Toy shops and school suppliers want a wooden buggy car kit that a ten-year-old can build with an adult and then drive from a phone over Bluetooth. It must go forward and back, turn, light its lamps and sound a horn. The box replaces a workshop: the builder has a screwdriver and a small spanner, but no glue and no soldering iron. Children change the cells themselves, without tools. School clubs also rewrite the car's program over USB, with the car complete and standing still on the desk. Cells put in the wrong way round, or a car driven against a wall, must not damage it.

The car runs indoors on dry, hard floors. It must get over cables and the edges of mats without grounding. It should look like an open off-road car with rounded bodywork. It is a middle-priced gift, so cost matters, but the look sells it.

The maker is a small wood laser-cutting workshop. It has no money for moulds or press tools, and it cannot bend wood to an inside radius of less than eight times its thickness.

| Item | Target or limit |
|---|---|
| Yearly volume | 1,000 kits |
| Built size, length x width x height | at most 400 x 190 x 200 mm |
| Mass, ready to run | at most 1.0 kg |
| Supply | AA cells (IEC LR6, 14.5 x 50.5 mm), 9 V |
| Speed on a smooth floor | at least 0.35 m/s |
| Turning rate on a smooth floor | at least 90 degrees/s |
| Ground clearance | at least 10 mm |
| Building | no glue, no soldering |
| Changing cells | no tools |

The designer's answer:

**What the floor asks of the car**

1. *Loads.* I plan for 0.85 kg, which weighs 8.3 N. With the cells at the back I estimate 30% of that on the front wheels: 2.5 N in front and 5.8 N behind. Driving is easy. Turning sets the motors, the tyres and the place of the cells.

**Turning without a steered wheel**

2. *Two driven rear wheels, turned by their difference in speed.* The alternative is a steered front axle with a servo.
   - With a wheelbase of 200 mm and 30 degrees of lock, the radius is 200 / tan 30 = 346 mm. At 0.44 m/s that gives 73 degrees/s, under the 90 asked.
   - An 82 mm wheel, 9 mm wide and centred 76.5 mm out, would swing its rim out to 101 mm. The car would then be 202 mm wide, over the limit.

3. *Front wheels that slide.* In a turn the rear tyres grip and the front wheels must go sideways. The torque for each rear wheel is friction x 2.5 N x 200 / 153 x 0.042 m, plus 0.014 N m for running.
   - Waxed wooden teeth, friction 0.2 to 0.35: 0.04 to 0.06 N m.
   - Rubber, friction about 0.8: 0.12 N m, more than the motor's peak.

   So the rear rubber bands stand 1 mm proud of the teeth (radius 42 against 41), and the front bands lie 0.5 mm below them.

4. *Geared motors of 1:120, 100 rpm at 6 V.* Each gives 0.04 N m rated and 0.11 N m at the driver's current limit. A 1:48 gearbox on the same motor would peak at 0.044 N m and stall on a rougher floor. Speed is 3.14 x 0.084 m x 100 / 60 = 0.44 m/s.

5. *Cells over the driven wheels.* Six AA cells in a flat holder, 92 x 58 mm, fit between the body's sides, which stand 100 mm apart. Under the hood, these 165 g would bring the front share to about half. A turn on a rough floor would then take about 0.1 N m, close to the peak.

**A running gear cut from sheet**

6. *Crossed wooden axles.* A steel rod would need flats, set screws or glue to carry torque. Two 3 mm plywood strips, half-lapped into a cross, carry it by their shape. At the rear, their prongs enter two coupler discs on the motor shaft's flats. A rear wheel bends its axle with 2.9 N x 11.5 mm plus 0.44 N of side force x 42 mm, or 52 N mm. Even the fork's two legs alone (10.5 mm³) would see only 5 MPa, against some 30 MPa along plywood's face grain. The peak torque, 110 N mm, must still be added.

7. *Plain bearings.* Journal discs of 18 mm run waxed in 18.5 mm holes. Thrust washers, and the couplers at the rear, leave 0.5 mm of end play each way. Ball bearings would add cost and gain little at these loads and 100 rpm.

8. *Bogies under a single deck.* Each axle hangs between two arched cross plates, which snap up into the deck. Pod plates above and below hold the upright bearing plates. The deck is one sheet and includes bumpers and running boards.

9. *Built-up wheels.* A spoked disc lies between two toothed rings, held by three keys. It is lower than the teeth, by 0.5 mm at the rear and 2 mm in front, which makes the band's groove. A hub cap snaps behind barbs on the axle.

**Holding without glue**

10. *Tight slots, and barbs where the car is carried.* Each tight slot is as wide as the measured sheet and 0.08 mm shorter than its tab, so it grips along its length only. Bogies, pod feet, rear hoop and hub caps are also held by 0.3 mm barbs on spring tongues, because the car's weight, a turn or a lifting hand pulls on them. Screws hold only the motors, the cell holder, and the boards with what is clamped under them.

**Round shoulders from flat wood**

11. *Hood and rear cover of 1.5 mm plywood.* In 3 mm sheet, the shop's limit gives an inside radius of 24 mm. The hood's bend would then reach down into the fenders' slots. At 1.5 mm the limit is 12 mm inside, which gives the 13.5 mm shoulder. Rows of slits let it bend. Their links twist by 0.8% of shear in the hood and 1% in the cover, against the 1.5% that the plywood bears. A brow and two inner sides double the thin sheet where its edge shows or carries load.

**Cells out, program in**

12. *A drawer behind the tail.* The top strip pulls off two spring catches at an estimated 12 N, the tail panel lifts out, and the drawer runs 39 mm to its stop. The cells are then clear of the cover.

13. *Driver board under the footwell, parts down.* Under the hood it would be shut in by pressed joints. Here all seven plugs, the USB socket and the reset button are reached from below. A diode keeps USB power off the motors.

14. *Protection.* A MOSFET blocks a fully reversed set of cells, but not a single reversed cell. The other five would charge that one, and it could leak or burst near a child. Before release, the plain holder must give way to one that fits the drawer and whose plus contacts only a cell's nub can reach. The model still has the plain holder. Each motor is limited to 1.06 A, the program stops it after two seconds over 0.7 A, and a 0.5 A resettable fuse backs this up. A 1.6 A fuse sits at the cell holder, ahead of all wire.

15. *Leads.* They drop through two 40 x 10 mm slots in the deck, under seat and hood. The battery's lead hangs in a loop, so that the drawer can move. Battery and switch share a plug type and work either way round.

**Making**

- Flat pieces: laser-cut plywood, 3 mm; the rear box's inner sides and the brow are 1.5 mm. Slots follow each batch's measured thickness.
- Hood and rear cover: laser-cut with their slits, then bent.
- Three FR4 boards, fitted and soldered before packing, as are the leads and battery fuse.
- Bought: gearmotors, rubber bands, controller, Bluetooth module, speaker, switch, holder, cells, LEDs, connectors, battery fuse, cable tie, and twelve M3 screws with lock nuts.

**Assembly**

1. Cross the axle strips; add washers, journals, bearing plates and motors.
2. Close each bogie round its axles with the pod feet, and screw the motors to their cheeks.
3. Fit driver board, switch and bogies to the deck from below.
4. Stand face and nose in the deck with their lamps.
5. Build the rear box, push shelf and drawer in from behind and press the box down, then seat, cowl, and hood with windshield.
6. Add tail panel, top strip and fenders.
7. Press on the wheels, snap on the hub caps and seat the plugs.

For service, the plugs come off from below. The headlights are reached only by pulling off the front fenders and then the hood with its windshield.

**Check against the brief**

| Target | Verdict |
|---|---|
| 1,000 a year, no moulds or press tools | tools: met, all wood is laser-cut or bent; volume: not shown, cutting hours to be worked out; packing labour not costed |
| Bending limit | met up to 1.5 mm: 12 mm inside; a sheet 0.1 mm thicker needs 12.8 mm and must be sorted out |
| 400 x 190 x 200 mm | met: 353 x 169 x 173 mm, over the axle ends with their end play |
| 1.0 kg | estimated at 0.85 to 1.05 kg; to be weighed, and plates pierced if over |
| AA cells, 9 V | met: six cells |
| 0.35 m/s | 0.44 m/s at 100 rpm; under load to be tested |
| 90 degrees/s | about 150 estimated; to be tested |
| 10 mm clearance | met: 12.8 mm, under the front bogie's tabs; cables and mat edges to be tried |
| No glue or soldering | met: the builder's joints press, snap, screw or tie; a child's build with an adult to be tried |
| Cells without tools | met by layout; the catches' pull to be tested |
| USB with the car complete and still | met by layout; to be tested |
| Reversed cells | single cell: not met until the holder is changed, and tried in all six places with several makes of cell; full set: to be tested |
| Stalled motors | to be tested |
| Phone, lamps, horn | Android: to be tested; iPhone: not met, the HC-06 must give way to a Bluetooth Low Energy module |
| Cost | not costed |

Weak spots, some still open:

- A turn on a rough floor takes half as much again as the motors' rating, though well under their peak. It draws about 0.7 A a motor, which can trip the two-second stop and the 0.5 A fuse: the stop must be set higher, yet below the current limit, and the fuse and the motors' heat tested in long turns. A larger fuse might not trip in a stall.
- With half-used cells and both motors stalled, the 5 V supply sags to an estimated 4.7 V. The controller needs 4.5 V. At the full 2.3 A such cells (7.5 V, 1.3 ohm) give only 4.5 V, less a diode, so the current limit must come down.
- The fit of the slots depends on measuring each batch of plywood.
- The body stands 1.7 degrees nose down, which costs clearance in front.
- There are no brakes, and the switch is the only hard stop. The program must halt the car when the phone's signal ends; this isn't shown yet.

design.py (build123d, millimetres) builds the pieces and their assembly, and ends with product, the parts list, where each made piece names the folder of its shop programs. Its other words: bodies: what moves as one, the first standing still; joins: how the copies of a body hold; joints: a tree, each at 0 in the pose drawn; after: joints that move first; holds_by: the pair that keeps a setting, or hand, or load; loose: taken away before the rest moves; stops: copies that meet at the end of a range; rolls: how it runs on the floor; cables: drawn only; order: each copy with the way it comes from, and how far; show: about six seconds of the product at work; along: threaded on before the wire is fixed; in_place: wound, tied or threaded where it sits; limbs: a latch, tab or flap that bends as part of its piece; yearly: how many are made in a year; spec: the ratings, loads, sizes and flows of such a product; drives: what moves each axis. Part 1 of 2:

FILE: design.py
"""A plywood kit car with two geared motors, driven over Bluetooth.

The body's frame: x to the right, y forward from the rear axle, h up from the top of the deck.
Corners of outlines are (u, v) or (u, v, radius); of a symmetric piece the right half is given.
"""
import math
from collections import namedtuple

from build123d import *


# ---- Plywood and its joints
T = 3  # sheets sanded to +-0.1; slots are cut to the thickness measured on each batch
SKIN = 1.5
GRIP = 0.08  # a mortise is this much shorter than its tab
BARB, BARB_PLAY = 0.3, 0.25
SLIDE_PLAY = 0.4  # for what comes out to change the cells
LEAD_IN = 0.6
SLIT_W, SLIT_EYE = 0.7, 1.4  # the slits that make a tab springy
RELIEF_D = 2.4  # pierce hole of a mortise for a thin tab
SIDES = (-1, 1)
BODY_X = 53
INNER_X = BODY_X - T
WALL = (INNER_X, BODY_X)

# ---- Wheels and axles
WHEELBASE = 200
REAR_AXLE_H, FRONT_AXLE_H = -29.5, -24.5
RING_R, RING_BORE_R = 41, 26.2
TYRE_R, BAND_T = 42, 1.5  # the rear bands stand proud and drive
FRONT_BAND_R = RING_R - 0.5  # the front wheels run on their waxed teeth, which slide sideways in a turn
BAND_GRIP = 0.5  # a 60 mm band, stretched by a third; drawn as fitted, just into the spoke disc
AXLE_RISE = FRONT_AXLE_H - REAR_AXLE_H
RAKE = math.degrees(math.atan2(AXLE_RISE, WHEELBASE) + math.asin((TYRE_R - RING_R) / math.hypot(AXLE_RISE, WHEELBASE)))
TEETH, NOTCH_R = 42, 1.5
SPOKES = 6
SPOKE_WINDOW = [(4, 0, 3.5), (30, -9.5), (30, 9.5)]
KEYS, KEY_SHANK, KEY_HEAD, KEY_HEAD_H, KEY_TIP = 3, (28.5, 34), (26.5, 35.5), 2.5, 2
WHEEL_X = 72  # inner face of the three layers
AXLE_END, AXLE_W, SHOULDER_W, LAP_X = 84, 11, 16, 56
CAP_X, FORK_GAP = WHEEL_X + 2 * T, 4  # the fork's legs have room to spring in behind the hub cap
CAP_PLAY = 0.8  # between hub cap and barbs: seven sheets are stacked on the fork, and all may be thick
DISC_D, WASHER_D, BEARING_PLAY, END_PLAY = 18, 22, 0.5, 0.5
BEARING_X, CHEEK_X = 63.5, 36.5  # inner faces
OUTER_WASHER_X = BEARING_X - END_PLAY - T
INNER_WASHER_X = CHEEK_X + T + END_PLAY
PRONG = (5, SHOULDER_W / 2)  # the rear axle's prongs in the couplers

# ---- TT gearmotor
GEARBOX_W, GEARBOX_T, GEARBOX_SPAN, GEARBOX_R = 22.5, 18.8, (-11.2, 25.7), 5
NECK_END, NECK_T, CAN_D, CAN_T, CAN_END = 37, 17.4, 20, 15, 53
CAP_D, CAP_H, STRAP_T, STRAP_W = 10, 2, 0.8, 7
SHAFT_D, SHAFT_FLATS, SHAFT_OUT, SHAFT_FLAT_L = 5.4, 3.7, 9, 8
PIP_D, PIP_AT, PIP_H = 4, 11, 2
MOUNT_AT, MOUNT_PITCH, MOTOR_SCREW_L, MOTOR_PLAY = 20.6, 17.5, 30, 0.3  # its two screws
LUG_L, LUG_W, LUG_T = 5, 5, 2.5
TAG_AT, TAG_Y, TAG_OUT = 50, 4, 1.7  # the motor's solder tags
MOTOR_X = CHEEK_X - GEARBOX_T / 2

# ---- Bogies
REAR_CROSS_Y, FRONT_CROSS_Y = (-19.5, 16.5), (161, 219)  # rear faces
FOOT_H = -46
REAR_POD_H, FRONT_POD_H = -17, -12  # undersides of the upper pod plates
CROSS_EDGE = [(0, -39, 18), (16, -31, 16), (26, -34, 5), (26, FOOT_H), (52, FOOT_H), (47, -27, 60), (50, -T)]
CROSS_EYE = [(4, -12.5, 2.5), (16, -19, 14), (28, -12.5, 2.5), (16, -6, 14)]
CROSS_SLITS = [[(28.6, -34.5), (29.6, -37), (29.6, FOOT_H)], [(35, -33.5), (35, FOOT_H - 2 * T)]]
CROSS_TAB, FOOT_TABS, POD_TAB = (35, 46), [(30.5, 39), (43, 49.5)], (30, 45)
FOOT_RELIEF = 0.8  # between the two tabs of a leg
CLIP_X, CLIP_GAP, CLIP_ROOT = 2.7, 1, -13  # the split tab that snaps through the deck
POD_X, POD_NOSE, FOOT_X, FOOT_RIM = 69, 18, (26, 53), 3
REAR_POD_X, FRONT_POD_X = 13, 27
BEARING_HALF, BEARING_TAB = 16, (-8, 8)
SHAFT_HOLE_D, CHEEK_TAB, CHEEK_TOP = 8, (-13.5, 13.5), -3.5

# ---- Deck
DECK_EDGE = [(76.5, -72, 3), (76.5, -54.5, 3), (60.5, -49, 1), (60.5, 50, 1), (77.5, 55.5, 3), (77.5, 146.5, 4), (56.5, 152, 1),
             (56.5, 249, 1), (77.5, 251, 3), (77.5, 265, 8), (52, 278.5, 45), (0, 282, 400)]
STEP_SLOT = ((59, 67), (63, 138))
BUMPER_SLOT = [(6, 275, 0.4), (14, 269.5, 2), (55, 269, 0.4), (39, 274.5, 10)]
MOTOR_WINDOW = (20, 24)
LEAD_X, REAR_LEAD_Y, FRONT_LEAD_Y, LEAD_SLOT_W = 20, 32, 140, 10  # the plugs drop through the deck under seat and hood

# ---- Nose
BULKHEAD_Y = 255
GRILLE_Y = BULKHEAD_Y + T
NOSE_FOOT = [(64, 0), (64, 20, 10), (BODY_X + 0.5, 20)]
GRILLE_TOP = [(BODY_X + 0.5, 40.5, 8.5), (0, 33, 170)]
BULKHEAD_H, BULKHEAD_R, BULKHEAD_NOTCH = 46, 15, 33.5
GRILLE_TAB, BULKHEAD_TAB, BROW_TAB = (45, 53), (22, 38), (7, 25.5)
BAR_X, BAR_H, BAR_PITCH, BAR_W, BAR_RISE, BAR_ENDS = 7, 4, 5.8, 2.6, 2.5, (35.5, 34.3, 33)
TOP_VENT = [(8, 22, 0.5), (29, 23.5, 1), (28.5, 28.5, 1), (3, 27, 0.5)]
HEADLAMP = [(33, 23.8, 3.2), (48.3, 24.5, 4.6), (48.3, 36, 4.8), (33, 30.5, 3.2)]
HEAD_LEDS = [(44, 29.5), (37, 27.5)]
SOUND_WINDOW = ((5, 37), (3, 19.5))
GUSSET_EDGE = [(0, 0), (13.5, 0), (13, 11, 20), (5, 22.5, 4), (0, 22.5)]
GUSSET_FOOT, GUSSET_TAB = (3, 10), (8, 16)

# ---- Hood
HOOD_H, HOOD_SLOPE = 45.7, 4.7  # its top at the bulkhead
SHOULDER_R = 13.5
FLAT_X = BODY_X - SHOULDER_R
BEND_L = math.pi / 2 * (SHOULDER_R - SKIN / 2)
HINGE_ROWS, HINGE_PITCH, HINGE_W, HINGE_TIP = 12, 1.8, 1.1, 0.4  # the outer rows lie where the bend begins and ends
HOOD_SLIT, HOOD_SLITS, HOOD_STEP = 32, 8, 18  # links 14 long, which twist by 0.8% of shear; the plywood bears 1.5%
HOOD_GAP = 0.25
HOOD_TABS, HOOD_PIN = [(142, 154), (205, 217), (232, 242)], (22, 33)
LIP = [(33, 0), (25, 9, 3)]  # along the slope from the bulkhead
BROW_BACK = -6.5  # the brow doubles the thin hood's lip
VENTS, VENT_FIRST, VENT_PITCH = 3, -106, 10
VENT = [(8, -1.8, 0.5), (20.5, -1.8, 3), (32, -10.5, 0.4), (32, -6, 0.5), (21.5, 1.8, 5), (8, 1.8, 0.5)]
RIB_Y, FORMER_Y, FORMER_GAP = 207, 244.4, 0.1  # the formers under the hood
FORMER_TAB, RIB_WINDOW = (30, 44), ((-27, 27), (-T, 38))

# ---- Fenders
FRONT_FENDER_H, REAR_FENDER_H = 24.5, 21
FRONT_FENDER = [(BODY_X, 163), (77, 160, 11), (69, 234, 5), (BODY_X, 242)]
REAR_FENDER = [(BODY_X, -41), (77, -43, 11), (68, 34, 5), (BODY_X, 44)]
FRONT_FENDER_TAB, REAR_FENDER_TAB, FENDER_REACH = (176, 226), (-26, 10), 7
FRONT_FENDER_SLITS = [[(60.5, 177), (BODY_X, 186), (BODY_X - FENDER_REACH, 186)], [(62, 182), (BODY_X, 192), (BODY_X - FENDER_REACH, 192)]]
REAR_FENDER_SLITS = [[(60.5, -26), (BODY_X, -15), (INNER_X, -15)], [(62, -20), (BODY_X, -7), (INNER_X, -7)]]

# ---- Windshield and cowl
SCREEN_Y, SCREEN_LEAN = 129.8, 8.5  # foot of its rear face
SCREEN_EDGE = [(56.5, 0), (63, 36, 120), (63, 56), (71, 50, 12), (84, 50, 6.2), (84, 62.5, 6.2), (62, 62.5), (55, 107.5, 19), (0, 103, 250)]
SCREEN_WINDOW = [(53.5, 62), (46.5, 98.3, 8.5), (0, 93.5, 250)]
SCREEN_TAB, SCREEN_SLOT_W = (26, 42), 3.7
TONGUE_W, TONGUE_L = 2, 8.5
DASH_AT, DASH_DEPTH, DASH_X, DASH_TAB = 44.5, 27.5, 55.5, (12, 20)  # square to the windshield
COWL_Y, COWL_BACK_Y, COWL_PIN, COWL_TAB, COWL_BACK_TAB = 98, 100, (15, 22), (105, 123), (26, 42)
COWL_SLITS = [[(122, 13), (110, 0), (110, -T)], [(122.5, 6.5), (116, 0), (116, -T)]]

# ---- Seats and rear hoop
HOOP_Y = 19.5
SEAT_Y, SEAT_FRONT, SEAT_H, SEAT_EAR, SEAT_NOTCH = HOOP_Y + T, 52, 30, 36, (5, 4)
ARM_H, ARM_CURVE = 62, [(SEAT_FRONT, 47, 3), (39, 62, 26)]
RISER_Y, RISER_PIN, RISER_TAB, SEAT_SIDE_TAB = 41, (12, 19), (24, 42), (27, 47)
SEAT_SLITS = [[(25.5, 12), (36, 0), (36, -T)], [(25.5, 5.5), (30.5, 0), (30.5, -T)]]
HOOP_EDGE = [(57, 0), (61.5, 32, 150), (62, 68, 100), (56.5, 101, 19)]
HOOP_WINDOW = [(10, 65), (11.5, 80.5, 3.5), (40, 80.5, 3.5), (41.5, 64), (54, 64), (49, 94.5, 8), (0, 90.3, 250)]
HOOP_TAB, HOOP_PORT_H, HOOP_NOTCH_X = (LEAD_X, 31), 24, 61
LATCH_W, LATCH_L = 3, 18  # the barbed tongues of hoop and posts
SEAT_TABS, SHELF_TAB = [(15, 29), (34, 45)], (-10, 10)  # into the hoop

# ---- Rear box
TAIL_Y, POST_Y = -64, -38
COVER_H, COVER_Y = 63, POST_Y + 1  # its top, and the top's rear edge
FLANK_H = COVER_H - SHOULDER_R - 1  # just under the shoulder
COVER_SLIT, COVER_SLITS, COVER_STEP = 25, 5, 13.5  # links 11.5 long: 1% of shear
COVER_FORMER_Y, COVER_FORMER_TAB, LEG_X, BEAM_H = (COVER_Y, HOOP_Y - 2 * T), (37, 45), 47, 50.5
SIDE_PIN, SIDE_TABS = (22, 32), [(-54, -34), (-6, 12)]
SIDE_SLITS = [[(-37, 11), (-47, 0), (-47, -T)], [(-30, 9), (-40, 0), (-40, -T)]]
SHELF_H, SHELF_EAR = 27, -40
STRIP_H, STRIP_Y, STRIP_X, POST_TIP = 68, (-66, -40), 62, (-60, -43)
STRIP_PLAY = 0.1  # round the posts' tips
CATCH_ROOT, CATCH_BEND = STRIP_H + T - LATCH_L, 1.5  # the tongue that holds the top strip, and the degrees that it can give
PANEL_FOOT, PANEL_LEAN, FINGER_H = (-60.2, 40.5), 10, 49  # where the tail panel's rear face stands in the posts
PANEL_EDGE = [(INNER_X, -7), (INNER_X, 0), (BODY_X, 0), (BODY_X, 12), (58.5, 12, 5), (58.5, 27.3, 4)]
MASK_Y, FACE_H = -62, 30
LAMP_PLATE_Y = MASK_Y + T
TRAY_EDGE = [(INNER_X - SLIDE_PLAY, HOOP_Y, 2), (INNER_X - SLIDE_PLAY, -57.5, 2), (0, -67, 150)]
MASK_TAB, LAMP_PLATE_TAB = (13, 30), (35, 45)
MASK_NOTCH = [(24, FACE_H), (15.5, 23, 6)]
EYE = [(17.5, 17.5, 0.4), (24, 12.5, 3), (29, 15.5, 3), (38.5, 15.5, 1), (43, 23.3, 1), (27, 23.3, 5)]
MOUTH_L, MOUTH_W, MOUTH_H = 30, 5.5, 9.5
MASK_SLITS = [[(27, 8), (19, 0), (19, -T)], [(34.5, 6.5), (32.5, 6.5), (25, 0), (25, -T)]]
TAIL_LEDS, TAIL_SCREW, SCREW_EYE_D = [(34, 20), (25.5, 17.5)], (43, 8), 7.6

# ---- Electrics
PCB_T, M3_HOLE, PIN_HOLE, PIN_D, PIN_PITCH, PIN_TAIL = 1.6, 3.2, 1, 0.64, 2.54, 3
SCREW_L, SPACER_D, LED_HOLE, LED_PIN_HOLE = 12, 9, 5.2, 0.9
# The driver board hangs under the footwell, parts down, so its x is the car's -x. Plugs, USB socket and reset button are reached from below.
BOARD_SIZE, BOARD_Y, BOARD_SCREW_Y, BOARD_RIM = (68, 76), 81, 33, 3.5
Series = namedtuple("Series", "pitch end depth back high mated wall hole pin")  # JST wire-to-board connectors
XH = Series(2.5, 2.45, 5.75, 2.35, 7, 9.8, 0.8, 1, 0.64)
PH = Series(2, 1.95, 4.5, 1.7, 6, 8, 0.5, 0.75, 0.5)
ZH = Series(1.5, 1.5, 3.5, 1.3, 4.5, 5.6, 0.4, 0.73, 0.5)
SOCKET_FLOOR, SOCKET_KEY = 1.8, 1.2
# (x, y, ways, series): a plug fits only sockets of its own kind, and battery and switch work either way round
SOCKETS = {"battery": (9.5, -BOARD_SCREW_Y, 2, XH), "switch": (18.5, -BOARD_SCREW_Y, 2, XH), "left motor": (27, -BOARD_SCREW_Y, 2, PH),
           "right motor": (-27, -BOARD_SCREW_Y, 2, PH), "speaker": (11, BOARD_SCREW_Y, 2, ZH), "tail": (-11, -BOARD_SCREW_Y, 3, XH), "head": (-11, BOARD_SCREW_Y, 3, XH)}
NANO_AT, NANO_SIZE, NANO_PINS, NANO_ROWS, HEADER_H = (-10.5, 12), (43.2, 17.8), 15, 15.24, 2.5  # Arduino Nano
RADIO_AT, RADIO_SIZE, RADIO_PINS = (24.5, -3), (16, 37.5), 4  # HC-06
HEAD_BOARD, HEAD_SCREW, HEAD_PADS = ((-48.5, 48.5), (2, 36)), (28.5, 28.5), (5, 28.5)
TAIL_BOARD, TAIL_PADS = ((-48, 48), (3, 26)), (5, 8)
HEAD_BOARD_Y, TAIL_BOARD_Y = FORMER_Y + 2 * T, LAMP_PLATE_Y + 2 * T
SPEAKER_AT, SPEAKER_D, SPEAKER_TAG = (-17, 14.5), 23, 8.5
SPEAKER_PLATE, SPEAKER_PLAY, SPEAKER_SEAT_D, SOUND_HOLE_D, PLUG_WINDOW = ((-33, 33), (0, 36)), 0.3, 20.5, 12, (14, 9)
SWITCH_AT, SWITCH_BODY, SWITCH_TAG, SWITCH_DEPTH = (-25, -36), (19, 12.7), 3.5, 17.1
SWITCH_HOLE, SWITCH_EAR_W = (19.8, 13), 5  # the KCD1 rocker's cut-out in a panel of 2 to 3 mm
WIRE_D, WIRE_BEND = 1.2, 5

# ---- Battery drawer
TRAY_H, TRAY_STROKE = SHELF_H + T, 39  # out so far, the cells lie clear of the cover
HOLDER_SIZE, HOLDER_Y, HOLDER_WALL = (92, 58, 13), -26.5, 1.2  # shut, the holder stands against the tail panel
HOLDER_SCREW, HOLDER_SCREW_L, NUT_FLATS = (15, 19), 10, 5.5  # their nuts run in the shelf's window, and stop the drawer at its end
CELLS, CELL_D, CELL_L, CELL_BAY, CELL_PITCH, CELL_H, CONTACT_H = 6, 14.3, 50.3, 14.6, 15, 8.4, 0.8  # IEC LR6
HOLDER_TAGS, HOLDER_TAG_L, LUG_SIZE = (21, 29), 5, (2.5, 0.4)  # minus, plus
FUSE_AT, FUSE_D, FUSE_T, FUSE_PITCH, FUSE_LEG_D = (39, 9), 10, 3, 5.1, 0.5
TIE_X, TIE_W, TIE_T, TIE_BRIDGE, TIE_SLOT = 8, 2.5, 1, 3.2, (3, 2.2)
LEAD_NOTCH, SHELF_WINDOW_X, LOOP_Y = (-8, 3), 19.5, -15  # the lead hangs in a loop that lets the drawer out


def sin(degrees):
    return math.sin(math.radians(degrees))


def cos(degrees):
    return math.cos(math.radians(degrees))


def tan(degrees):
    return math.tan(math.radians(degrees))


# ---- Sketch features; each acts on the open sketch
def both(half):
    """The whole of a symmetric outline."""
    return [*half, *((-c[0], *c[1:]) for c in reversed(half) if c[0])]


def hands(corners, pair):
    return [corners, [(-c[0], *c[1:]) for c in reversed(corners)]] if pair else [corners]


def outline(corners, mode=Mode.ADD, pair=False):
    """A polygon with rounded corners; pair: and its mirror image."""
    for ring in hands(corners, pair):
        points, turns = [Vector(*c[:2]) for c in ring], []
        for corner, before, here, after in zip(ring, points[-1:] + points, points, points[1:] + points[:1]):
            if len(corner) == 2:
                turns.append([here])
                continue
            back, on = (before - here).normalized(), (after - here).normalized()
            half, radius = back.get_angle(on) / 2, corner[2]
            turns.append([here + back * (radius / tan(half)), here + (back + on).normalized() * (radius / sin(half) - radius), here + on * (radius / tan(half))])
        edges = []
        for turn, following in zip(turns, turns[1:] + turns[:1]):
            if len(turn) == 3:
                edges.append(Edge.make_three_point_arc(*turn))
            if (following[0] - turn[-1]).length > 1e-6:
                edges.append(Edge.make_line(turn[-1], following[0]))
        add(Face(Wire(edges)), mode=mode)


def panel(us, vs, radius=0, mode=Mode.ADD, pair=False):
    corners = [(us[0], vs[0]), (us[1], vs[0]), (us[1], vs[1]), (us[0], vs[1])]
    outline([(*c, radius) for c in corners] if radius else corners, mode, pair)


def window(us, vs, radius=0, pair=False):
    panel(us, vs, radius, Mode.SUBTRACT, pair)


def layer(start, thick=T):
    return (start, start + thick)


def about(middle, width):
    return (middle - width / 2, middle + width / 2)


def tight(span):
    return (span[0] + GRIP / 2, span[1] - GRIP / 2)


def mortise(us, vs, pair=False):
    """A slot as wide as the sheet, whose two ends grip its tab."""
    window(*((tight(us), vs) if us[1] - us[0] > vs[1] - vs[0] else (us, tight(vs))), pair=pair)


def holes(spots, d, pair=False):
    with Locations(*(spot for ring in hands(spots, pair) for spot in ring)):
        Circle(d / 2, mode=Mode.SUBTRACT)


def skin_mortise(vs):
    """A pair of slots for tabs of the hood, pierced on the hidden side."""
    mortise(layer(BODY_X - SKIN, SKIN), vs, pair=True)
    holes([(BODY_X - RELIEF_D / 2 - 0.1, sum(vs) / 2)], RELIEF_D, pair=True)


def tab_corners(span, root, length):
    tip, lead = root + length, math.copysign(LEAD_IN, length)
    return [(span[0], root), (span[0], tip - lead), (span[0] + LEAD_IN, tip), (span[1] - LEAD_IN, tip), (span[1], tip - lead), (span[1], root)]


def tab(us, v, length, pair=False):
    """A tab that points up, or down if its length is negative."""
    outline(tab_corners(us, v, length), pair=pair)


def side_tab(vs, u, length, pair=False):
    """A tab that points right, or left if its length is negative."""
    outline([c[::-1] for c in tab_corners(vs, u, length)], pair=pair)


def barb_corners(edge, out, face, tip, play=BARB_PLAY):
    """A barb on a tab's edge, standing out to one side (1 or -1), that catches behind a plate's far face and leads in from the tab's tip."""
    shoulder, inside = face + math.copysign(play, tip - face), edge - out * LEAD_IN
    return [(edge + out * BARB, shoulder), (inside, shoulder), (inside, tip)]


def slits(paths, pair=False, eye=SLIT_EYE):
    """Spring slits, each from its eye out to the edge."""
    for path in paths:
        for points in hands(path, pair):
            for a, b in zip(points, points[1:]):
                SlotCenterPoint((Vector(*a) + Vector(*b)) / 2, b, SLIT_W, mode=Mode.SUBTRACT)
        if eye:
            holes(path[:1], eye, pair)


def tongues(vs):
    """The outer wall of a pair of mortises, freed as a spring."""
    top, x = vs[1] - SLIT_W, BODY_X + TONGUE_W
    slits([[(x, top - TONGUE_L), (x, top), (BODY_X - SLIT_W, top)]], pair=True, eye=0)


def flatted(d, flats):
    Circle(d / 2)
    Rectangle(d, flats, mode=Mode.INTERSECT)


def axle_hole(caught=False):
    """It grips the blade, which lies along y, and passes the fork's barbs unless these are to catch it."""
    Rectangle(T, AXLE_W - GRIP, mode=Mode.SUBTRACT)
    Rectangle(AXLE_W if caught else AXLE_W + 2 * BARB + 0.2, T, mode=Mode.SUBTRACT)


def key_slots():
    with PolarLocations(sum(KEY_SHANK) / 2, KEYS):
        Rectangle(KEY_SHANK[1] - KEY_SHANK[0] - GRIP, T, mode=Mode.SUBTRACT)


def datum(u=0, v=0):
    """The sketch plane of a piece whose origin lies at (u, v) of the body."""
    return Plane(origin=(-u, -v, 0))


# ---- Places worked out from the sizes
def hood_top(y):
    return HOOD_H + (BULKHEAD_Y - y) * tan(HOOD_SLOPE)


def on_screen(up, ahead):
    """(y, h) of a point so far up the windshield and ahead of its rear face."""
    return (SCREEN_Y - up * sin(SCREEN_LEAN) + ahead * cos(SCREEN_LEAN), up * cos(SCREEN_LEAN) + ahead * sin(SCREEN_LEAN))


def panel_y(h, ahead):
    """y of the tail panel's rear face at height h, or of a plane so far ahead of it."""
    return PANEL_FOOT[0] - (h - PANEL_FOOT[1]) * tan(PANEL_LEAN) + ahead / cos(PANEL_LEAN)


def row(middle, count, pitch):
    return [middle + (k - (count - 1) / 2) * pitch for k in range(count)]


def socket_pins(name):
    x, y, count, series = SOCKETS[name]
    return [(at, y) for at in row(x, count, series.pitch)]


def board_screws():
    return [(0, s * BOARD_SCREW_Y) for s in SIDES]


def nano_pins():
    return [(x, y) for x in row(0, NANO_PINS, PIN_PITCH) for y in row(0, 2, NANO_ROWS)]


def pads(at):
    return [(x, at[1]) for x in row(at[0], 3, XH.pitch)]


def hinge_slits(middle, count, step):
    """The middles of one shoulder's slits, (way round the bend, place along it); neighbouring rows take every second place."""
    return [(s, along) for k, s in enumerate(row(BEND_L / 2, HINGE_ROWS, HINGE_PITCH)) for along in row(middle, count, step)[k % 2::2]]


def bent_section(depth):
    """Section of hood and rear cover, with its top at v = 0."""
    for inset, mode in ((0, Mode.ADD), (SKIN, Mode.SUBTRACT)):
        outline(both([(BODY_X - inset, -depth - inset), (BODY_X - inset, -inset, SHOULDER_R - inset)]), mode)


def hinge_slit(length):
    """One slit along x, widest in its middle."""
    end, tip, half = length / 2, HINGE_TIP / 2, HINGE_W / 2
    with BuildSketch() as slit:
        with BuildLine():
            for s in SIDES:
                ThreePointArc((-end, s * tip), (0, s * half), (end, s * tip))
                Line((s * end, -tip), (s * end, tip))
        make_face()
    return slit.face()


def hinge_cutters(top, pattern, length):
    """One cutter for each slit of both shoulders, square to the skin under the plane top."""
    cutter = Solid.extrude(hinge_slit(length), (0, 0, -SKIN - 0.8))
    cutters = []
    for s, middle in pattern:
        angle = 90 * min(max(s / BEND_L, 0), 1)
        x = FLAT_X + min(s, 0) + SHOULDER_R * sin(angle)
        z = -max(s - BEND_L, 0) - SHOULDER_R * (1 - cos(angle))
        for side in SIDES:
            place = Plane((side * x, middle, z), (0, 1, 0), (side * sin(angle), 0, cos(angle))).offset(0.3)
            cutters.append(cutter.moved(top.location * place.location))
    return cutters


HOOD_TOP = Plane((0, 0, HOOD_H), (1, 0, 0), (0, sin(HOOD_SLOPE), cos(HOOD_SLOPE)))  # in the hood, whose origin lies under its front edge
HOOD_PATTERN = hinge_slits((on_screen(HOOD_H, T)[0] - BULKHEAD_Y) / 2, HOOD_SLITS, HOOD_STEP)
COVER_L = HOOP_Y - COVER_Y
COVER_PATTERN = hinge_slits(COVER_L / 2, COVER_SLITS, COVER_STEP)
HOOD_BACK = T + HOOD_GAP  # its rear edge, ahead of the windshield's rear face
BROW_SLOT = (-0.05, T + 0.35)


def hood_side():
    """The hood seen from the side, (y, h): from the top of its rear edge down, along the deck and up its front edge."""
    pin = [on_screen(*c) for c in reversed(tab_corners(HOOD_PIN, HOOD_BACK, -HOOD_BACK))]
    heel = on_screen(-HOOD_BACK * tan(SCREEN_LEAN), HOOD_BACK)
    feet = [c for span in HOOD_TABS for c in tab_corners(span, 0, -T)]
    return [on_screen(2 * HOOD_H, HOOD_BACK), *pin, heel, *feet, (BULKHEAD_Y - HOOD_GAP, 0), (BULKHEAD_Y - HOOD_GAP, 2 * HOOD_H)]


def lip(back):
    outline(both([(LIP[0][0], back), *LIP]))


def hood_openings(mode=Mode.ADD):
    """The vents, and the slots for the bulkhead's tabs."""
    for k in range(VENTS):
        outline([(x, y + VENT_FIRST + k * VENT_PITCH, r) for x, y, r in VENT], mode, pair=True)
    panel(BROW_TAB, BROW_SLOT, mode=mode, pair=True)


# ---- Deck and bogies
def make_deck():
    with BuildPart() as deck:
        with BuildSketch():
            outline(both(DECK_EDGE))
            window(*STEP_SLOT, 1.5, pair=True)
            outline(BUMPER_SLOT, Mode.SUBTRACT, pair=True)
            for us, y in [*((CROSS_TAB, y) for y in REAR_CROSS_Y + FRONT_CROSS_Y), (MASK_TAB, MASK_Y), (LAMP_PLATE_TAB, LAMP_PLATE_Y), (HOOP_TAB, HOOP_Y),
                          (RISER_TAB, RISER_Y), (COWL_BACK_TAB, COWL_BACK_Y), (FORMER_TAB, RIB_Y), (FORMER_TAB, FORMER_Y), (BULKHEAD_TAB, BULKHEAD_Y), (GRILLE_TAB, GRILLE_Y)]:
                mortise(us, layer(y), pair=True)
            for y in REAR_CROSS_Y + FRONT_CROSS_Y:
                window((-CLIP_X, CLIP_X), layer(y))
            for vs in (*SIDE_TABS, SEAT_SIDE_TAB, COWL_TAB):
                mortise(WALL, vs, pair=True)
            for vs in HOOD_TABS:
                skin_mortise(vs)
            mortise(about(0, T), [GRILLE_Y + T + y for y in GUSSET_FOOT])
            window(SCREEN_TAB, layer(SCREEN_Y - 0.1, SCREEN_SLOT_W), pair=True)
            window(about(MOTOR_X, MOTOR_WINDOW[0]), about(0, MOTOR_WINDOW[1]), 2, pair=True)
            for y in (REAR_LEAD_Y, FRONT_LEAD_Y):
                window((-LEAD_X, LEAD_X), about(y, LEAD_SLOT_W), 2)
            window(*map(about, SWITCH_AT, SWITCH_HOLE))  # KCD1 rocker switch
            holes([(x, BOARD_Y + y) for x, y in board_screws()], M3_HOLE)
        extrude(amount=T)
    return deck.part


def cross_plate(pod_h):
    with BuildPart() as plate:
        with BuildSketch():
            outline(both(CROSS_EDGE))
            tab(CROSS_TAB, -T, T, pair=True)
            for us in FOOT_TABS:
                tab(us, FOOT_H, -2 * T, pair=True)
            outline(barb_corners(FOOT_TABS[0][0] + GRIP / 2, -1, FOOT_H - T, FOOT_H - 2 * T), pair=True)
            window((FOOT_TABS[0][1], FOOT_TABS[1][0]), layer(FOOT_H, FOOT_RELIEF), pair=True)
            slits(CROSS_SLITS, pair=True)
            tab((-CLIP_X, CLIP_X), -T, 2 * T)
            outline(barb_corners(CLIP_X, 1, 0, T), pair=True)
            window(about(0, CLIP_GAP), (CLIP_ROOT, 2 * T), 0.4)
            slits([[(CLIP_X + SLIT_W / 2, CLIP_ROOT), (CLIP_X + SLIT_W / 2, -T)]], pair=True, eye=0)
            outline(CROSS_EYE, Mode.SUBTRACT, pair=True)
            mortise(POD_TAB, layer(pod_h), pair=True)
        extrude(amount=T)
    return plate.part


def make_rear_cross_plate():
    return cross_plate(REAR_POD_H)


def make_front_cross_plate():
    return cross_plate(FRONT_POD_H)


def pod_top(cross_ys, inner_x, motor):
    """The upper pod plate, between two cross plates."""
    back, front = cross_ys[0] + T, cross_ys[1]
    with BuildPart() as plate:
        with BuildSketch(datum(CHEEK_X)):
            panel((inner_x, INNER_X), (back, front))
            panel((INNER_X - T, POD_X), (max(back, -POD_NOSE), min(front, POD_NOSE)), 2)
            tab(POD_TAB, back, -T)
            tab(POD_TAB, front, T)
            mortise(layer(BEARING_X), BEARING_TAB)
            mortise(layer(CHEEK_X), CHEEK_TAB if motor else BEARING_TAB)
            if motor:
                window((CHEEK_X - GEARBOX_T - MOTOR_PLAY, CHEEK_X), about(0, GEARBOX_W + 2 * MOTOR_PLAY))  # TT gearbox, against the cheek
        extrude(amount=T)
    return plate.part


def pod_foot(cross_ys, motor):
    """The lower pod plate, on the legs of two cross plates."""
    back, front = cross_ys[0] - FOOT_RIM, cross_ys[1] + T + FOOT_RIM
    with BuildPart() as plate:
        with BuildSketch(datum(CHEEK_X)):
            outline([(FOOT_X[0], back, 2), (FOOT_X[1], back, 2), (FOOT_X[1], -POD_NOSE, 1), (POD_X, -POD_NOSE, 3),
                     (POD_X, POD_NOSE, 3), (FOOT_X[1], POD_NOSE, 1), (FOOT_X[1], front, 2), (FOOT_X[0], front, 2)])
            for y in cross_ys:
                for us in FOOT_TABS:
                    mortise(us, layer(y))
            for x in (CHEEK_X, BEARING_X):
                mortise(layer(x), BEARING_TAB)
            if motor:
                window((0, CHEEK_X - FOOT_RIM), (cross_ys[0] + T + FOOT_RIM, cross_ys[1] - FOOT_RIM), 2)  # open under the gearbox
        extrude(amount=T)
    return plate.part


def make_rear_pod_top():
    return pod_top(REAR_CROSS_Y, REAR_POD_X, motor=True)


def make_front_pod_top():
    return pod_top([y - WHEELBASE for y in FRONT_CROSS_Y], FRONT_POD_X, motor=False)


def make_rear_pod_foot():
    return pod_foot(REAR_CROSS_Y, motor=True)


def make_front_pod_foot():
    return pod_foot([y - WHEELBASE for y in FRONT_CROSS_Y], motor=False)


def pod_wall(pod_h):
    """The outline of an upright plate between the pod plates."""
    panel((-BEARING_HALF, BEARING_HALF), (FOOT_H, pod_h), 2)
    tab(BEARING_TAB, pod_h, T)
    tab(BEARING_TAB, FOOT_H, -T)


def bearing_plate(axle_h, pod_h):
    with BuildPart() as plate:
        with BuildSketch(datum(0, axle_h)):
            pod_wall(pod_h)
            holes([(0, axle_h)], DISC_D + BEARING_PLAY)
        extrude(amount=T)
    return plate.part


def make_rear_bearing_plate():
    return bearing_plate(REAR_AXLE_H, REAR_POD_H)


def make_front_bearing_plate():
    return bearing_plate(FRONT_AXLE_H, FRONT_POD_H)


def make_motor_cheek():
    """The TT gearmotor is screwed to it, above the upper pod plate."""
    with BuildPart() as cheek:
        with BuildSketch(datum(0, REAR_AXLE_H)):
            pod_wall(REAR_POD_H)
            tab(CHEEK_TAB, REAR_POD_H, CHEEK_TOP - REAR_POD_H)
            holes([(0, REAR_AXLE_H)], SHAFT_HOLE_D)
            holes([(0, REAR_AXLE_H + PIP_AT)], PIP_D + 0.2)
            holes([(MOUNT_PITCH / 2, REAR_AXLE_H + MOUNT_AT)], M3_HOLE, pair=True)
        extrude(amount=T)
    return cheek.part


# ---- Axles and wheels
def sprung_legs(root, face, tip, play=BARB_PLAY):
    """The open end of a lap, widened to two legs whose barbs catch behind a hub cap."""
    window(sorted((root, 2 * tip - root)), about(0, FORK_GAP), 1)
    for s in SIDES:
        outline([c[::-1] for c in barb_corners(s * AXLE_W / 2, s, face, tip, play)])


def axle_strip(driven, lap):
    """Half of a crossed axle; its lap is open toward the wheel (1) or the car's middle (-1)."""
    start = INNER_WASHER_X + 2 * T if driven else INNER_WASHER_X + T if lap > 0 else LAP_X
    tip = INNER_WASHER_X if driven else INNER_WASHER_X - 2 * T
    with BuildPart() as strip:
        with BuildSketch(datum(LAP_X)):
            panel((start, OUTER_WASHER_X), about(0, SHOULDER_W))
            side_tab(about(0, AXLE_W), OUTER_WASHER_X, AXLE_END - OUTER_WASHER_X)
            for vs in (PRONG, (-PRONG[1], -PRONG[0])) if driven else (about(0, AXLE_W),):
                side_tab(vs, start, tip - start)
            window(sorted((LAP_X, LAP_X + lap * AXLE_END)), about(0, T))
            if lap > 0:
                sprung_legs(OUTER_WASHER_X, CAP_X + T, AXLE_END, CAP_PLAY)
            elif not driven:
                sprung_legs(LAP_X - 2, INNER_WASHER_X - T, tip)
        extrude(amount=T)
    return strip.part


def make_rear_axle_fork():
    return axle_strip(True, 1)


def make_rear_axle_blade():
    return axle_strip(True, -1)


def make_front_axle_fork():
    return axle_strip(False, 1)


def make_front_axle_blade():
    return axle_strip(False, -1)


def axle_disc(d, caught=False):
    with BuildPart() as disc:
        with BuildSketch():
            Circle(d / 2)
            axle_hole(caught)
        extrude(amount=T)
    return disc.part


def make_axle_disc():
    """Journal and spacer; a journal runs waxed."""
    return axle_disc(DISC_D)


def make_hub_cap():
    """It snaps behind a strip's barbs, and keeps the wheel on; the inner journal of a front axle is one too."""
    return axle_disc(DISC_D, caught=True)


def make_thrust_washer():
    return axle_disc(WASHER_D)


def make_coupler():
    with BuildPart() as coupler:
        with BuildSketch():
            Circle(WASHER_D / 2)
            with PolarLocations(sum(PRONG) / 2, 4):
                Rectangle(PRONG[1] - PRONG[0] - GRIP, T, mode=Mode.SUBTRACT)
        extrude(amount=T)
        with BuildSketch():
            flatted(SHAFT_D - GRIP, SHAFT_FLATS - GRIP)  # the TT motor's double-flat shaft
        extrude(amount=T, mode=Mode.SUBTRACT)
    return coupler.part


def spoke_disc(band_r):
    with BuildSketch() as opening:
        outline(SPOKE_WINDOW)
        Circle(RING_BORE_R, mode=Mode.INTERSECT)
    with BuildPart() as disc:
        with BuildSketch():
            Circle(band_r - BAND_T)
            with PolarLocations(0, SPOKES, 180 / SPOKES):
                add(opening.sketch, mode=Mode.SUBTRACT)
            axle_hole()
            key_slots()
        extrude(amount=T)
    return disc.part


def make_spoke_disc():
    return spoke_disc(TYRE_R)


def make_front_spoke_disc():
    return spoke_disc(FRONT_BAND_R)


def make_tread_ring():
    with BuildPart() as ring:
        with BuildSketch():
            Circle(RING_R)
            Circle(RING_BORE_R, mode=Mode.SUBTRACT)
            with PolarLocations(RING_R, TEETH):
                Circle(NOTCH_R, mode=Mode.SUBTRACT)
            key_slots()
        extrude(amount=T)
    return ring.part


def make_wheel_key():
    tip = -3 * T - KEY_TIP
    with BuildPart() as key:
        with BuildSketch(datum(KEY_SHANK[0])):
            outline([(KEY_HEAD[0], 0), (KEY_SHANK[0], 0), (KEY_SHANK[0], tip, KEY_TIP), (KEY_SHANK[1], tip, KEY_TIP), (KEY_SHANK[1], 0),
                     (KEY_HEAD[1], 0), (KEY_HEAD[1], KEY_HEAD_H, 2), (KEY_HEAD[0], KEY_HEAD_H, 2)])
        extrude(amount=T)
    return key.part


def fitted_band(radius):
    with BuildPart() as band:
        with BuildSketch():
            Circle(radius)
            Circle(radius - BAND_T - BAND_GRIP, mode=Mode.SUBTRACT)
        extrude(amount=T)
    return band.part


def make_band():
    return fitted_band(TYRE_R)


def make_front_band():
    return fitted_band(FRONT_BAND_R)


# ---- Nose and hood
def make_grille():
    with BuildPart() as grille:
        with BuildSketch():
            outline(both(NOSE_FOOT + GRILLE_TOP))
            tab(GRILLE_TAB, 0, -T, pair=True)
            for k, end in enumerate(BAR_ENDS):
                h = BAR_H + k * BAR_PITCH
                for s in SIDES:
                    bar = Edge.make_tangent_arc((s * BAR_X, h), (s, 0), (s * end, h + BAR_RISE))
                    SlotArc(bar, BAR_W, mode=Mode.SUBTRACT)
            outline(TOP_VENT, Mode.SUBTRACT, pair=True)
            outline(HEADLAMP, Mode.SUBTRACT, pair=True)
            mortise(about(0, T), GUSSET_TAB)
        extrude(amount=T)
    return grille.part


def make_bulkhead():
    seat = hood_top(GRILLE_Y) - 2 * SKIN / cos(HOOD_SLOPE)
    with BuildPart() as bulkhead:
        with BuildSketch():
            outline(both([*NOSE_FOOT, (NOSE_FOOT[-1][0], BULKHEAD_H, BULKHEAD_R), (BULKHEAD_NOTCH, BULKHEAD_H), (BULKHEAD_NOTCH, seat)]))
            tab(BULKHEAD_TAB, 0, -T, pair=True)
            tab(BROW_TAB, seat, T, pair=True)
            holes(HEAD_LEDS, LED_HOLE, pair=True)
            window(*SOUND_WINDOW, 2, pair=True)
        extrude(amount=T)
    return bulkhead.part


def make_gusset():
    with BuildPart() as gusset:
        with BuildSketch():
            outline(GUSSET_EDGE)
            tab(GUSSET_FOOT, 0, -T)
            side_tab(GUSSET_TAB, 0, -T)
        extrude(amount=T)
    return gusset.part


def make_hood():
    with BuildPart() as hood:
        with BuildSketch(Plane(HOOD_TOP.origin, (1, 0, 0), -HOOD_TOP.y_dir).offset(-LIP[1][1])):
            bent_section(2 * HOOD_H)
        extrude(amount=BULKHEAD_Y - COWL_Y)
        with BuildSketch(Plane.YZ):
            outline([(y - BULKHEAD_Y, h) for y, h in hood_side()])
        extrude(amount=BODY_X + 1, both=True, mode=Mode.INTERSECT)
        with BuildSketch(HOOD_TOP):
            lip(BROW_BACK)
        extrude(amount=-SKIN)
        with BuildSketch(HOOD_TOP):
            hood_openings()
        extrude(amount=-SKIN, mode=Mode.SUBTRACT)
        with BuildSketch(Plane.YZ):
            panel(tight([y - BULKHEAD_Y for y in FRONT_FENDER_TAB]), layer(FRONT_FENDER_H))
        extrude(amount=BODY_X + 1, both=True, mode=Mode.SUBTRACT)
        add(hinge_cutters(HOOD_TOP, HOOD_PATTERN, HOOD_SLIT), mode=Mode.SUBTRACT)
    return hood.part


def make_brow():
    with BuildPart() as brow:
        with BuildSketch():
            lip(BROW_BACK)
            window(BROW_TAB, BROW_SLOT, pair=True)
        extrude(amount=SKIN)
    return brow.part


def former_blank(y):
    x, top = BODY_X - SKIN, hood_top(y + T) - SKIN / cos(HOOD_SLOPE) - FORMER_GAP
    outline(both([(x, 0), (x, top, SHOULDER_R - SKIN)]))
    tab(FORMER_TAB, 0, -T, pair=True)


def nose_openings(speaker_d):
    """For the speaker, the headlight board's screws and its lead's plug."""
    holes([SPEAKER_AT], speaker_d)
    holes([HEAD_SCREW], M3_HOLE, pair=True)
    window(*map(about, HEAD_PADS, PLUG_WINDOW), 2)


def make_hood_rib():
    with BuildPart() as rib:
        with BuildSketch():
            former_blank(RIB_Y)
            window(*RIB_WINDOW, 6)
            window((BODY_X - FENDER_REACH, BODY_X), layer(FRONT_FENDER_H), pair=True)
        extrude(amount=T)
    return rib.part


def make_lamp_former():
    with BuildPart() as former:
        with BuildSketch():
            former_blank(FORMER_Y)
            nose_openings(SPEAKER_SEAT_D)
        extrude(amount=T)
    return former.part


def make_speaker_plate():
    """Holds the speaker's rim between lamp former and headlight board."""
    with BuildPart() as plate:
        with BuildSketch():
            panel(*SPEAKER_PLATE, 2)
            nose_openings(SPEAKER_D + SPEAKER_PLAY)
        extrude(amount=T)
    return plate.part


def make_front_fender():
    with BuildPart() as fender:
        with BuildSketch(datum(BODY_X, WHEELBASE)):
            outline(FRONT_FENDER)
            side_tab(FRONT_FENDER_TAB, BODY_X, -FENDER_REACH)
            slits(FRONT_FENDER_SLITS)
        extrude(amount=T)
    return fender.part


# ---- Windshield, cowl and seats
def make_windshield():
    with BuildPart() as screen:
        with BuildSketch():
            outline(both(SCREEN_EDGE))
            outline(both(SCREEN_WINDOW), Mode.SUBTRACT)
            tab(SCREEN_TAB, 0, -T, pair=True)
            skin_mortise(HOOD_PIN)
            tongues(HOOD_PIN)
        extrude(amount=T)
    return screen.part


def dash_underside(y):
    top_y, top_h = on_screen(DASH_AT, 0)
    return top_h - (top_y - y) * tan(SCREEN_LEAN)


def make_cowl_side():
    with BuildPart() as side:
        with BuildSketch(datum(COWL_Y)):
            outline([(COWL_Y, 0), on_screen(0, 0), on_screen(DASH_AT, 0), (COWL_Y, dash_underside(COWL_Y))])
            outline([on_screen(up, -back) for back, up in tab_corners(DASH_TAB, DASH_AT - 1, T + 1)])
            tab(COWL_TAB, 0, -T)
            slits(COWL_SLITS)
            mortise(layer(COWL_BACK_Y), COWL_PIN)
        extrude(amount=T)
    return side.part


def upright(height, foot, pin):
    """A plate across the car, with tabs into the deck and both sides."""
    with BuildPart() as plate:
        with BuildSketch():
            panel((-INNER_X, INNER_X), (0, height))
            tab(foot, 0, -T, pair=True)
            side_tab(pin, INNER_X, T, pair=True)
        extrude(amount=T)
    return plate.part


def make_cowl_back():
    return upright(dash_underside(COWL_BACK_Y), COWL_BACK_TAB, COWL_PIN)


def make_dash():
    with BuildPart() as dash:
        with BuildSketch():
            outline(both([(DASH_X, -DASH_DEPTH, 4), (DASH_X, 0)]))
            mortise(WALL, (-DASH_TAB[1], -DASH_TAB[0]), pair=True)
        extrude(amount=T)
    return dash.part


def make_seat_side():
    with BuildPart() as side:
        with BuildSketch(datum(SEAT_Y)):
            outline([(SEAT_Y, 0), (SEAT_FRONT, 0), *ARM_CURVE, (SEAT_Y, ARM_H)])
            tab(SEAT_SIDE_TAB, 0, -T)
            slits(SEAT_SLITS)
            window((SEAT_EAR, SEAT_FRONT), layer(SEAT_H))
            mortise(layer(RISER_Y), RISER_PIN)
        extrude(amount=T)
    return side.part


def make_seat_riser():
    return upright(SEAT_H, RISER_TAB, RISER_PIN)


def make_seat_base():
    with BuildPart() as base:
        with BuildSketch(datum(0, SEAT_Y)):
            outline(both([(INNER_X, SEAT_Y), (INNER_X, SEAT_EAR), (BODY_X, SEAT_EAR), (BODY_X, SEAT_FRONT), (SEAT_NOTCH[0], SEAT_FRONT, 2), (SEAT_NOTCH[0], SEAT_FRONT - SEAT_NOTCH[1], 1.5)]))
            for us in SEAT_TABS:
                tab(us, SEAT_Y, -T, pair=True)
        extrude(amount=T)
    return base.part


def make_rear_hoop():
    """Roll bar and both seat backs."""
    with BuildPart() as hoop:
        with BuildSketch():
            outline(both(HOOP_EDGE))
            outline(both(HOOP_WINDOW), Mode.SUBTRACT)
            window((-LEAD_X, LEAD_X), (-T, HOOP_PORT_H), 2)  # it is set down astride the leads
            tab(HOOP_TAB, 0, -2 * T, pair=True)
            outline(barb_corners(HOOP_TAB[0], -1, -T, -2 * T), pair=True)
            slit_x = HOOP_TAB[0] + LATCH_W + SLIT_W / 2
            slits([[(slit_x, LATCH_L - T), (slit_x, -2 * T)]], pair=True)
            mortise(WALL, SIDE_PIN, pair=True)
            tongues(SIDE_PIN)
            mortise(SHELF_TAB, layer(SHELF_H))
            for us in SEAT_TABS:
                mortise(us, layer(SEAT_H), pair=True)
        extrude(amount=T)
    return hoop.part


# ---- Rear box
def flank():
    """A side of the rear box with its post, (y, h): the rear cover runs on down as its outer ply."""
    foot_y, foot_h = PANEL_FOOT
    inner_foot = (foot_y + T * cos(PANEL_LEAN), foot_h + T * sin(PANEL_LEAN))
    outline([(TAIL_Y, 0), (HOOP_Y, 0), (HOOP_Y, FLANK_H), (POST_Y, FLANK_H), (POST_Y, STRIP_H), (panel_y(STRIP_H, T), STRIP_H),
             inner_foot, (foot_y - SLIDE_PLAY, foot_h), (panel_y(FINGER_H, -SLIDE_PLAY), FINGER_H, 0.8), (TAIL_Y, FINGER_H, 0.8)])
    outline([(POST_TIP[0], STRIP_H), (POST_TIP[1], STRIP_H), (POST_TIP[1], STRIP_H + 2 * T, 2), (POST_TIP[0], STRIP_H + 2 * T, 2.8)])
    for us in SIDE_TABS:
        tab(us, 0, -T)
    side_tab(SIDE_PIN, HOOP_Y, T)
    slits(SIDE_SLITS)
    window((TAIL_Y, SHELF_EAR), layer(SHELF_H))
    mortise(REAR_FENDER_TAB, layer(REAR_FENDER_H))


def make_rear_side():  # it doubles the thin cover's flank
    """The tip of its post has a spring tongue, whose sloped barb holds the top strip with about 12 N."""
    front, strip_top = POST_TIP[1], STRIP_H + T
    crest = front + STRIP_PLAY + BARB
    with BuildPart() as side:
        with BuildSketch(datum(TAIL_Y)):
            flank()
            outline([(front, strip_top), (crest, strip_top + 0.6), (front - 1, strip_top + 2.6), (front - 1, strip_top)])
            slits([[(y, CATCH_ROOT), (y, top)] for y, top in ((front - LATCH_W - SLIT_W / 2, strip_top + T), (front + SLIT_W / 2, STRIP_H))], eye=0)
            for y in COVER_FORMER_Y:
                mortise(layer(y), COVER_FORMER_TAB)
        extrude(amount=SKIN)
    return side.part


def make_rear_cover():
    """One sheet from the deck up, over both shoulders and down again."""
    with BuildSketch(datum(COVER_Y, COVER_H)) as side:
        flank()
    with BuildPart() as cover:
        with BuildSketch(Plane.XZ):
            bent_section(COVER_H - FLANK_H)
        extrude(amount=-COVER_L)
        add(hinge_cutters(Plane.XY, COVER_PATTERN, COVER_SLIT), mode=Mode.SUBTRACT)
        for x in (BODY_X - SKIN, -BODY_X):
            extrude(Plane.YZ.offset(x) * side.sketch, amount=SKIN, dir=(1, 0, 0))
    return cover.part


def make_cover_former():
    """It backs the cover's shoulders, and its legs hold the battery tray down."""
    x, top, foot = BODY_X - SKIN, COVER_H - SKIN, TRAY_H + T + SLIDE_PLAY
    with BuildPart() as former:
        with BuildSketch(datum(0, FLANK_H)):
            outline(both([(x, FLANK_H), (x, top, SHOULDER_R - SKIN)]))
            panel((-INNER_X, INNER_X), (foot, FLANK_H))
            window((-LEG_X, LEG_X), (0, BEAM_H), 1)
            side_tab(COVER_FORMER_TAB, INNER_X, SKIN, pair=True)
        extrude(amount=T)
    return former.part


def make_rear_fender():
    with BuildPart() as fender:
        with BuildSketch(datum(BODY_X)):
            outline(REAR_FENDER)
            side_tab(REAR_FENDER_TAB, BODY_X, -T)
            slits(REAR_FENDER_SLITS)
            window((BODY_X, HOOP_NOTCH_X), layer(HOOP_Y))
        extrude(amount=T)
    return fender.part

def make_shelf():
    back = LAMP_PLATE_Y + T
    with BuildPart() as shelf:
        with BuildSketch():
            outline(both([(INNER_X, back), (INNER_X, TAIL_Y), (BODY_X, TAIL_Y), (BODY_X, SHELF_EAR), (INNER_X, SHELF_EAR), (INNER_X, HOOP_Y)]))
            tab(SHELF_TAB, HOOP_Y, T)
            stop = HOLDER_Y + HOLDER_SCREW[1] - NUT_FLATS / 2 - TRAY_STROKE
            window((-SHELF_WINDOW_X, SHELF_WINDOW_X), (stop, HOOP_Y - T), 1)  # for the drawer's nuts and lead
        extrude(amount=T)
    return shelf.part


def make_battery_tray():
    """The drawer's floor; it slides on the shelf, under the formers' legs. Its bowed rear edge is the grip, over the finger notch of the mask."""
    lead_y = FUSE_AT[1]
    with BuildPart() as tray:
        with BuildSketch():
            outline(both(TRAY_EDGE))
            holes([(HOLDER_SCREW[0], HOLDER_Y + HOLDER_SCREW[1])], M3_HOLE, pair=True)  # flat holder for six AA cells
            window(LEAD_NOTCH, (lead_y - T, HOOP_Y + T), 2)
            for y in row(lead_y, 2, TIE_BRIDGE + TIE_SLOT[1]):
                window(*map(about, (TIE_X, y), TIE_SLOT))
        extrude(amount=T)
    return tray.part


def make_face_mask():
    with BuildPart() as mask:
        with BuildSketch():
            outline(both([(INNER_X, 0), (INNER_X, FACE_H), *MASK_NOTCH]))
            tab(MASK_TAB, 0, -T, pair=True)
            outline(EYE, Mode.SUBTRACT, pair=True)
            with Locations((0, MOUTH_H)):
                SlotOverall(MOUTH_L, MOUTH_W, mode=Mode.SUBTRACT)
            holes([TAIL_SCREW], SCREW_EYE_D, pair=True)
            slits(MASK_SLITS, pair=True)
        extrude(amount=T)
    return mask.part


def make_lamp_plate():
    with BuildPart() as plate:
        with BuildSketch():
            panel((-INNER_X, INNER_X), (0, FACE_H))
            tab(LAMP_PLATE_TAB, 0, -T, pair=True)
            holes(TAIL_LEDS, LED_HOLE, pair=True)
            holes([TAIL_SCREW], M3_HOLE, pair=True)
        extrude(amount=T)
    return plate.part


def make_tail_panel():
    with BuildPart() as tail:
        with BuildSketch():
            outline(both(PANEL_EDGE))
        extrude(amount=T)
    return tail.part


def make_top_strip():
    with BuildPart() as strip:
        with BuildSketch(datum(0, STRIP_Y[0])):
            panel((-STRIP_X, STRIP_X), STRIP_Y, 9)
            window(*((low - STRIP_PLAY, high + STRIP_PLAY) for low, high in (WALL, POST_TIP)), pair=True)
        extrude(amount=T)
    return strip.part


# ---- Boards and their mounts
def make_spacer():
    with BuildPart() as spacer:
        with BuildSketch():
            Circle(SPACER_D / 2)
            holes([(0, 0)], M3_HOLE)
        extrude(amount=T)
    return spacer.part


def make_board_frame():
    with BuildPart() as frame:
        with BuildSketch():
            RectangleRounded(*BOARD_SIZE, 2)
            RectangleRounded(*(size - 2 * BOARD_RIM for size in BOARD_SIZE), 2, mode=Mode.SUBTRACT)
            with Locations(*board_screws()):
                Circle(SPACER_D / 2)
            holes(board_screws(), M3_HOLE)
        extrude(amount=T)
    return frame.part


def make_driver_board():
    with BuildPart() as board:
        with BuildSketch():
            Rectangle(*BOARD_SIZE)
            holes(board_screws(), M3_HOLE)
            for name, (*_, series) in SOCKETS.items():
                holes(socket_pins(name), series.hole)
            holes([(NANO_AT[0] + x, NANO_AT[1] + y) for x, y in nano_pins()], PIN_HOLE)
            holes([(x, RADIO_AT[1]) for x in row(RADIO_AT[0], RADIO_PINS, PIN_PITCH)], PIN_HOLE)
        extrude(amount=PCB_T)
    return board.part


def lamp_board(size, leds, screw, lead, sound=None):
    with BuildPart() as board:
        with BuildSketch():
            panel(*size)
            holes([screw], M3_HOLE, pair=True)
            holes([(x, v) for x, h in leds for v in row(h, 2, PIN_PITCH)], LED_PIN_HOLE, pair=True)
            holes(pads(lead), PIN_HOLE)
            if sound:
                holes([sound], SOUND_HOLE_D)
        extrude(amount=PCB_T)
    return board.part


def make_headlight_board():  # it faces forward, so its x is the car's -x
    return lamp_board(HEAD_BOARD, HEAD_LEDS, HEAD_SCREW, (-HEAD_PADS[0], HEAD_PADS[1]), (-SPEAKER_AT[0], SPEAKER_AT[1]))


def make_tail_light_board():
    return lamp_board(TAIL_BOARD, TAIL_LEDS, TAIL_SCREW, TAIL_PADS)


# ---- Bought parts
UPWARD, DOWNWARD = (Align.CENTER, Align.CENTER, Align.MIN), (Align.CENTER, Align.CENTER, Align.MAX)
MOTOR_PLANE = Plane.YZ.shift_origin((0, 0, -GEARBOX_T / 2))  # across the motor, which lies along x; the output shaft is z


def make_gearbox():
    with BuildPart() as case:
        with BuildSketch():
            (nose, back), half = GEARBOX_SPAN, GEARBOX_W / 2
            outline([(nose, -half, GEARBOX_R), (back, -half), (back, half), (nose, half, GEARBOX_R)])
        extrude(amount=-GEARBOX_T)
        with BuildSketch(MOTOR_PLANE.offset(back)):
            flatted(GEARBOX_W - 0.5, NECK_T)
            SlotOverall(CAN_D - 4, CAN_T - 4, mode=Mode.SUBTRACT)
        extrude(amount=NECK_END - back)
        with BuildSketch(Plane.XY.offset(-GEARBOX_T / 2)):
            panel((nose - LUG_L, nose + 1), about(0, LUG_W), 1)
            holes([(nose - LUG_L / 2, 0)], 2)
        extrude(amount=LUG_T / 2, both=True)
        with Locations((PIP_AT, 0)):
            Cylinder(PIP_D / 2, PIP_H, align=UPWARD)
        Cylinder(SHAFT_D / 2 + 0.05, GEARBOX_T, align=DOWNWARD, mode=Mode.SUBTRACT)
        with Locations(*((MOUNT_AT, y) for y in row(0, 2, MOUNT_PITCH))):
            Cylinder(M3_HOLE / 2, GEARBOX_T, align=DOWNWARD, mode=Mode.SUBTRACT)
    return case.part


def make_motor():
    with BuildPart() as motor:
        with BuildSketch(MOTOR_PLANE.offset(NECK_END)):
            flatted(CAN_D, CAN_T)
        extrude(amount=CAN_END - NECK_END)
        with BuildSketch(MOTOR_PLANE.offset(CAN_END)):
            Circle(CAP_D / 2)
        extrude(amount=CAP_H)
        with Locations(*((TAG_AT, s * TAG_Y, -(GEARBOX_T + CAN_T) / 2) for s in SIDES)):
            Box(0.4, 2, TAG_OUT, align=DOWNWARD)
    return motor.part


def make_motor_strap():
    top, half = CAN_END + CAP_H, CAN_D / 2
    with BuildPart() as strap:
        with BuildSketch(Plane.XY.offset(-GEARBOX_T / 2)):
            for out, mode in ((STRAP_T, Mode.ADD), (0, Mode.SUBTRACT)):
                outline([(NECK_END, -half - out), (top + out, -half - out, 1 + out), (top + out, half + out, 1 + out), (NECK_END, half + out)], mode)
        extrude(amount=STRAP_W / 2, both=True)
    return strap.part


def make_output_shaft():
    with BuildPart() as shaft:
        with Locations((0, 0, -GEARBOX_T / 2)):
            Cylinder(SHAFT_D / 2, GEARBOX_T + 2 * SHAFT_OUT)
            with GridLocations(0, SHAFT_FLATS + SHAFT_D, 1, 2), Locations(*((0, 0, s * (GEARBOX_T / 2 + SHAFT_OUT)) for s in SIDES)):
                Box(SHAFT_D, SHAFT_D, 2 * SHAFT_FLAT_L, mode=Mode.SUBTRACT)
    return shaft.part


def pins(spots, d=PIN_D):
    with Locations(*spots):
        Cylinder(d / 2, PIN_TAIL, align=DOWNWARD)


def make_controller():
    with BuildPart() as nano:
        with Locations(*((0, y) for y in row(0, 2, NANO_ROWS))):
            Box(NANO_PINS * PIN_PITCH, PIN_PITCH, HEADER_H, align=UPWARD)
        with Locations((0, 0, HEADER_H)):
            Box(*NANO_SIZE, PCB_T, align=UPWARD)
        with Locations((0, 0, HEADER_H + PCB_T)):
            Box(7, 7, 1.2, rotation=(0, 0, 45), align=UPWARD)  # ATmega328P
            with Locations((3.5 - NANO_SIZE[0] / 2, 0)):
                Box(9, 7.6, 4, align=UPWARD)  # Mini-B socket
            with Locations((9, 0)):
                Box(3.5, 6, 2, align=UPWARD)  # reset button
        pins(nano_pins())
    return nano.part


def make_radio():
    with BuildPart() as radio:
        Box(RADIO_PINS * PIN_PITCH, PIN_PITCH, HEADER_H, align=UPWARD)
        with Locations((0, RADIO_SIZE[1] / 2 - 2, HEADER_H)):
            Box(*RADIO_SIZE, PCB_T, align=UPWARD)
            with Locations((0, 4, PCB_T)):
                Box(13, 27, 2, align=UPWARD)
        pins([(x, 0) for x in row(0, RADIO_PINS, PIN_PITCH)])
    return radio.part


def jst_body(series, count, inset):
    half = (count - 1) * series.pitch / 2 + series.end - inset
    panel((-half, half), (series.back - series.depth + inset, series.back - inset))


def jst_key(series):
    panel(about(0, SOCKET_KEY), (series.back - series.wall - 0.1, series.back))
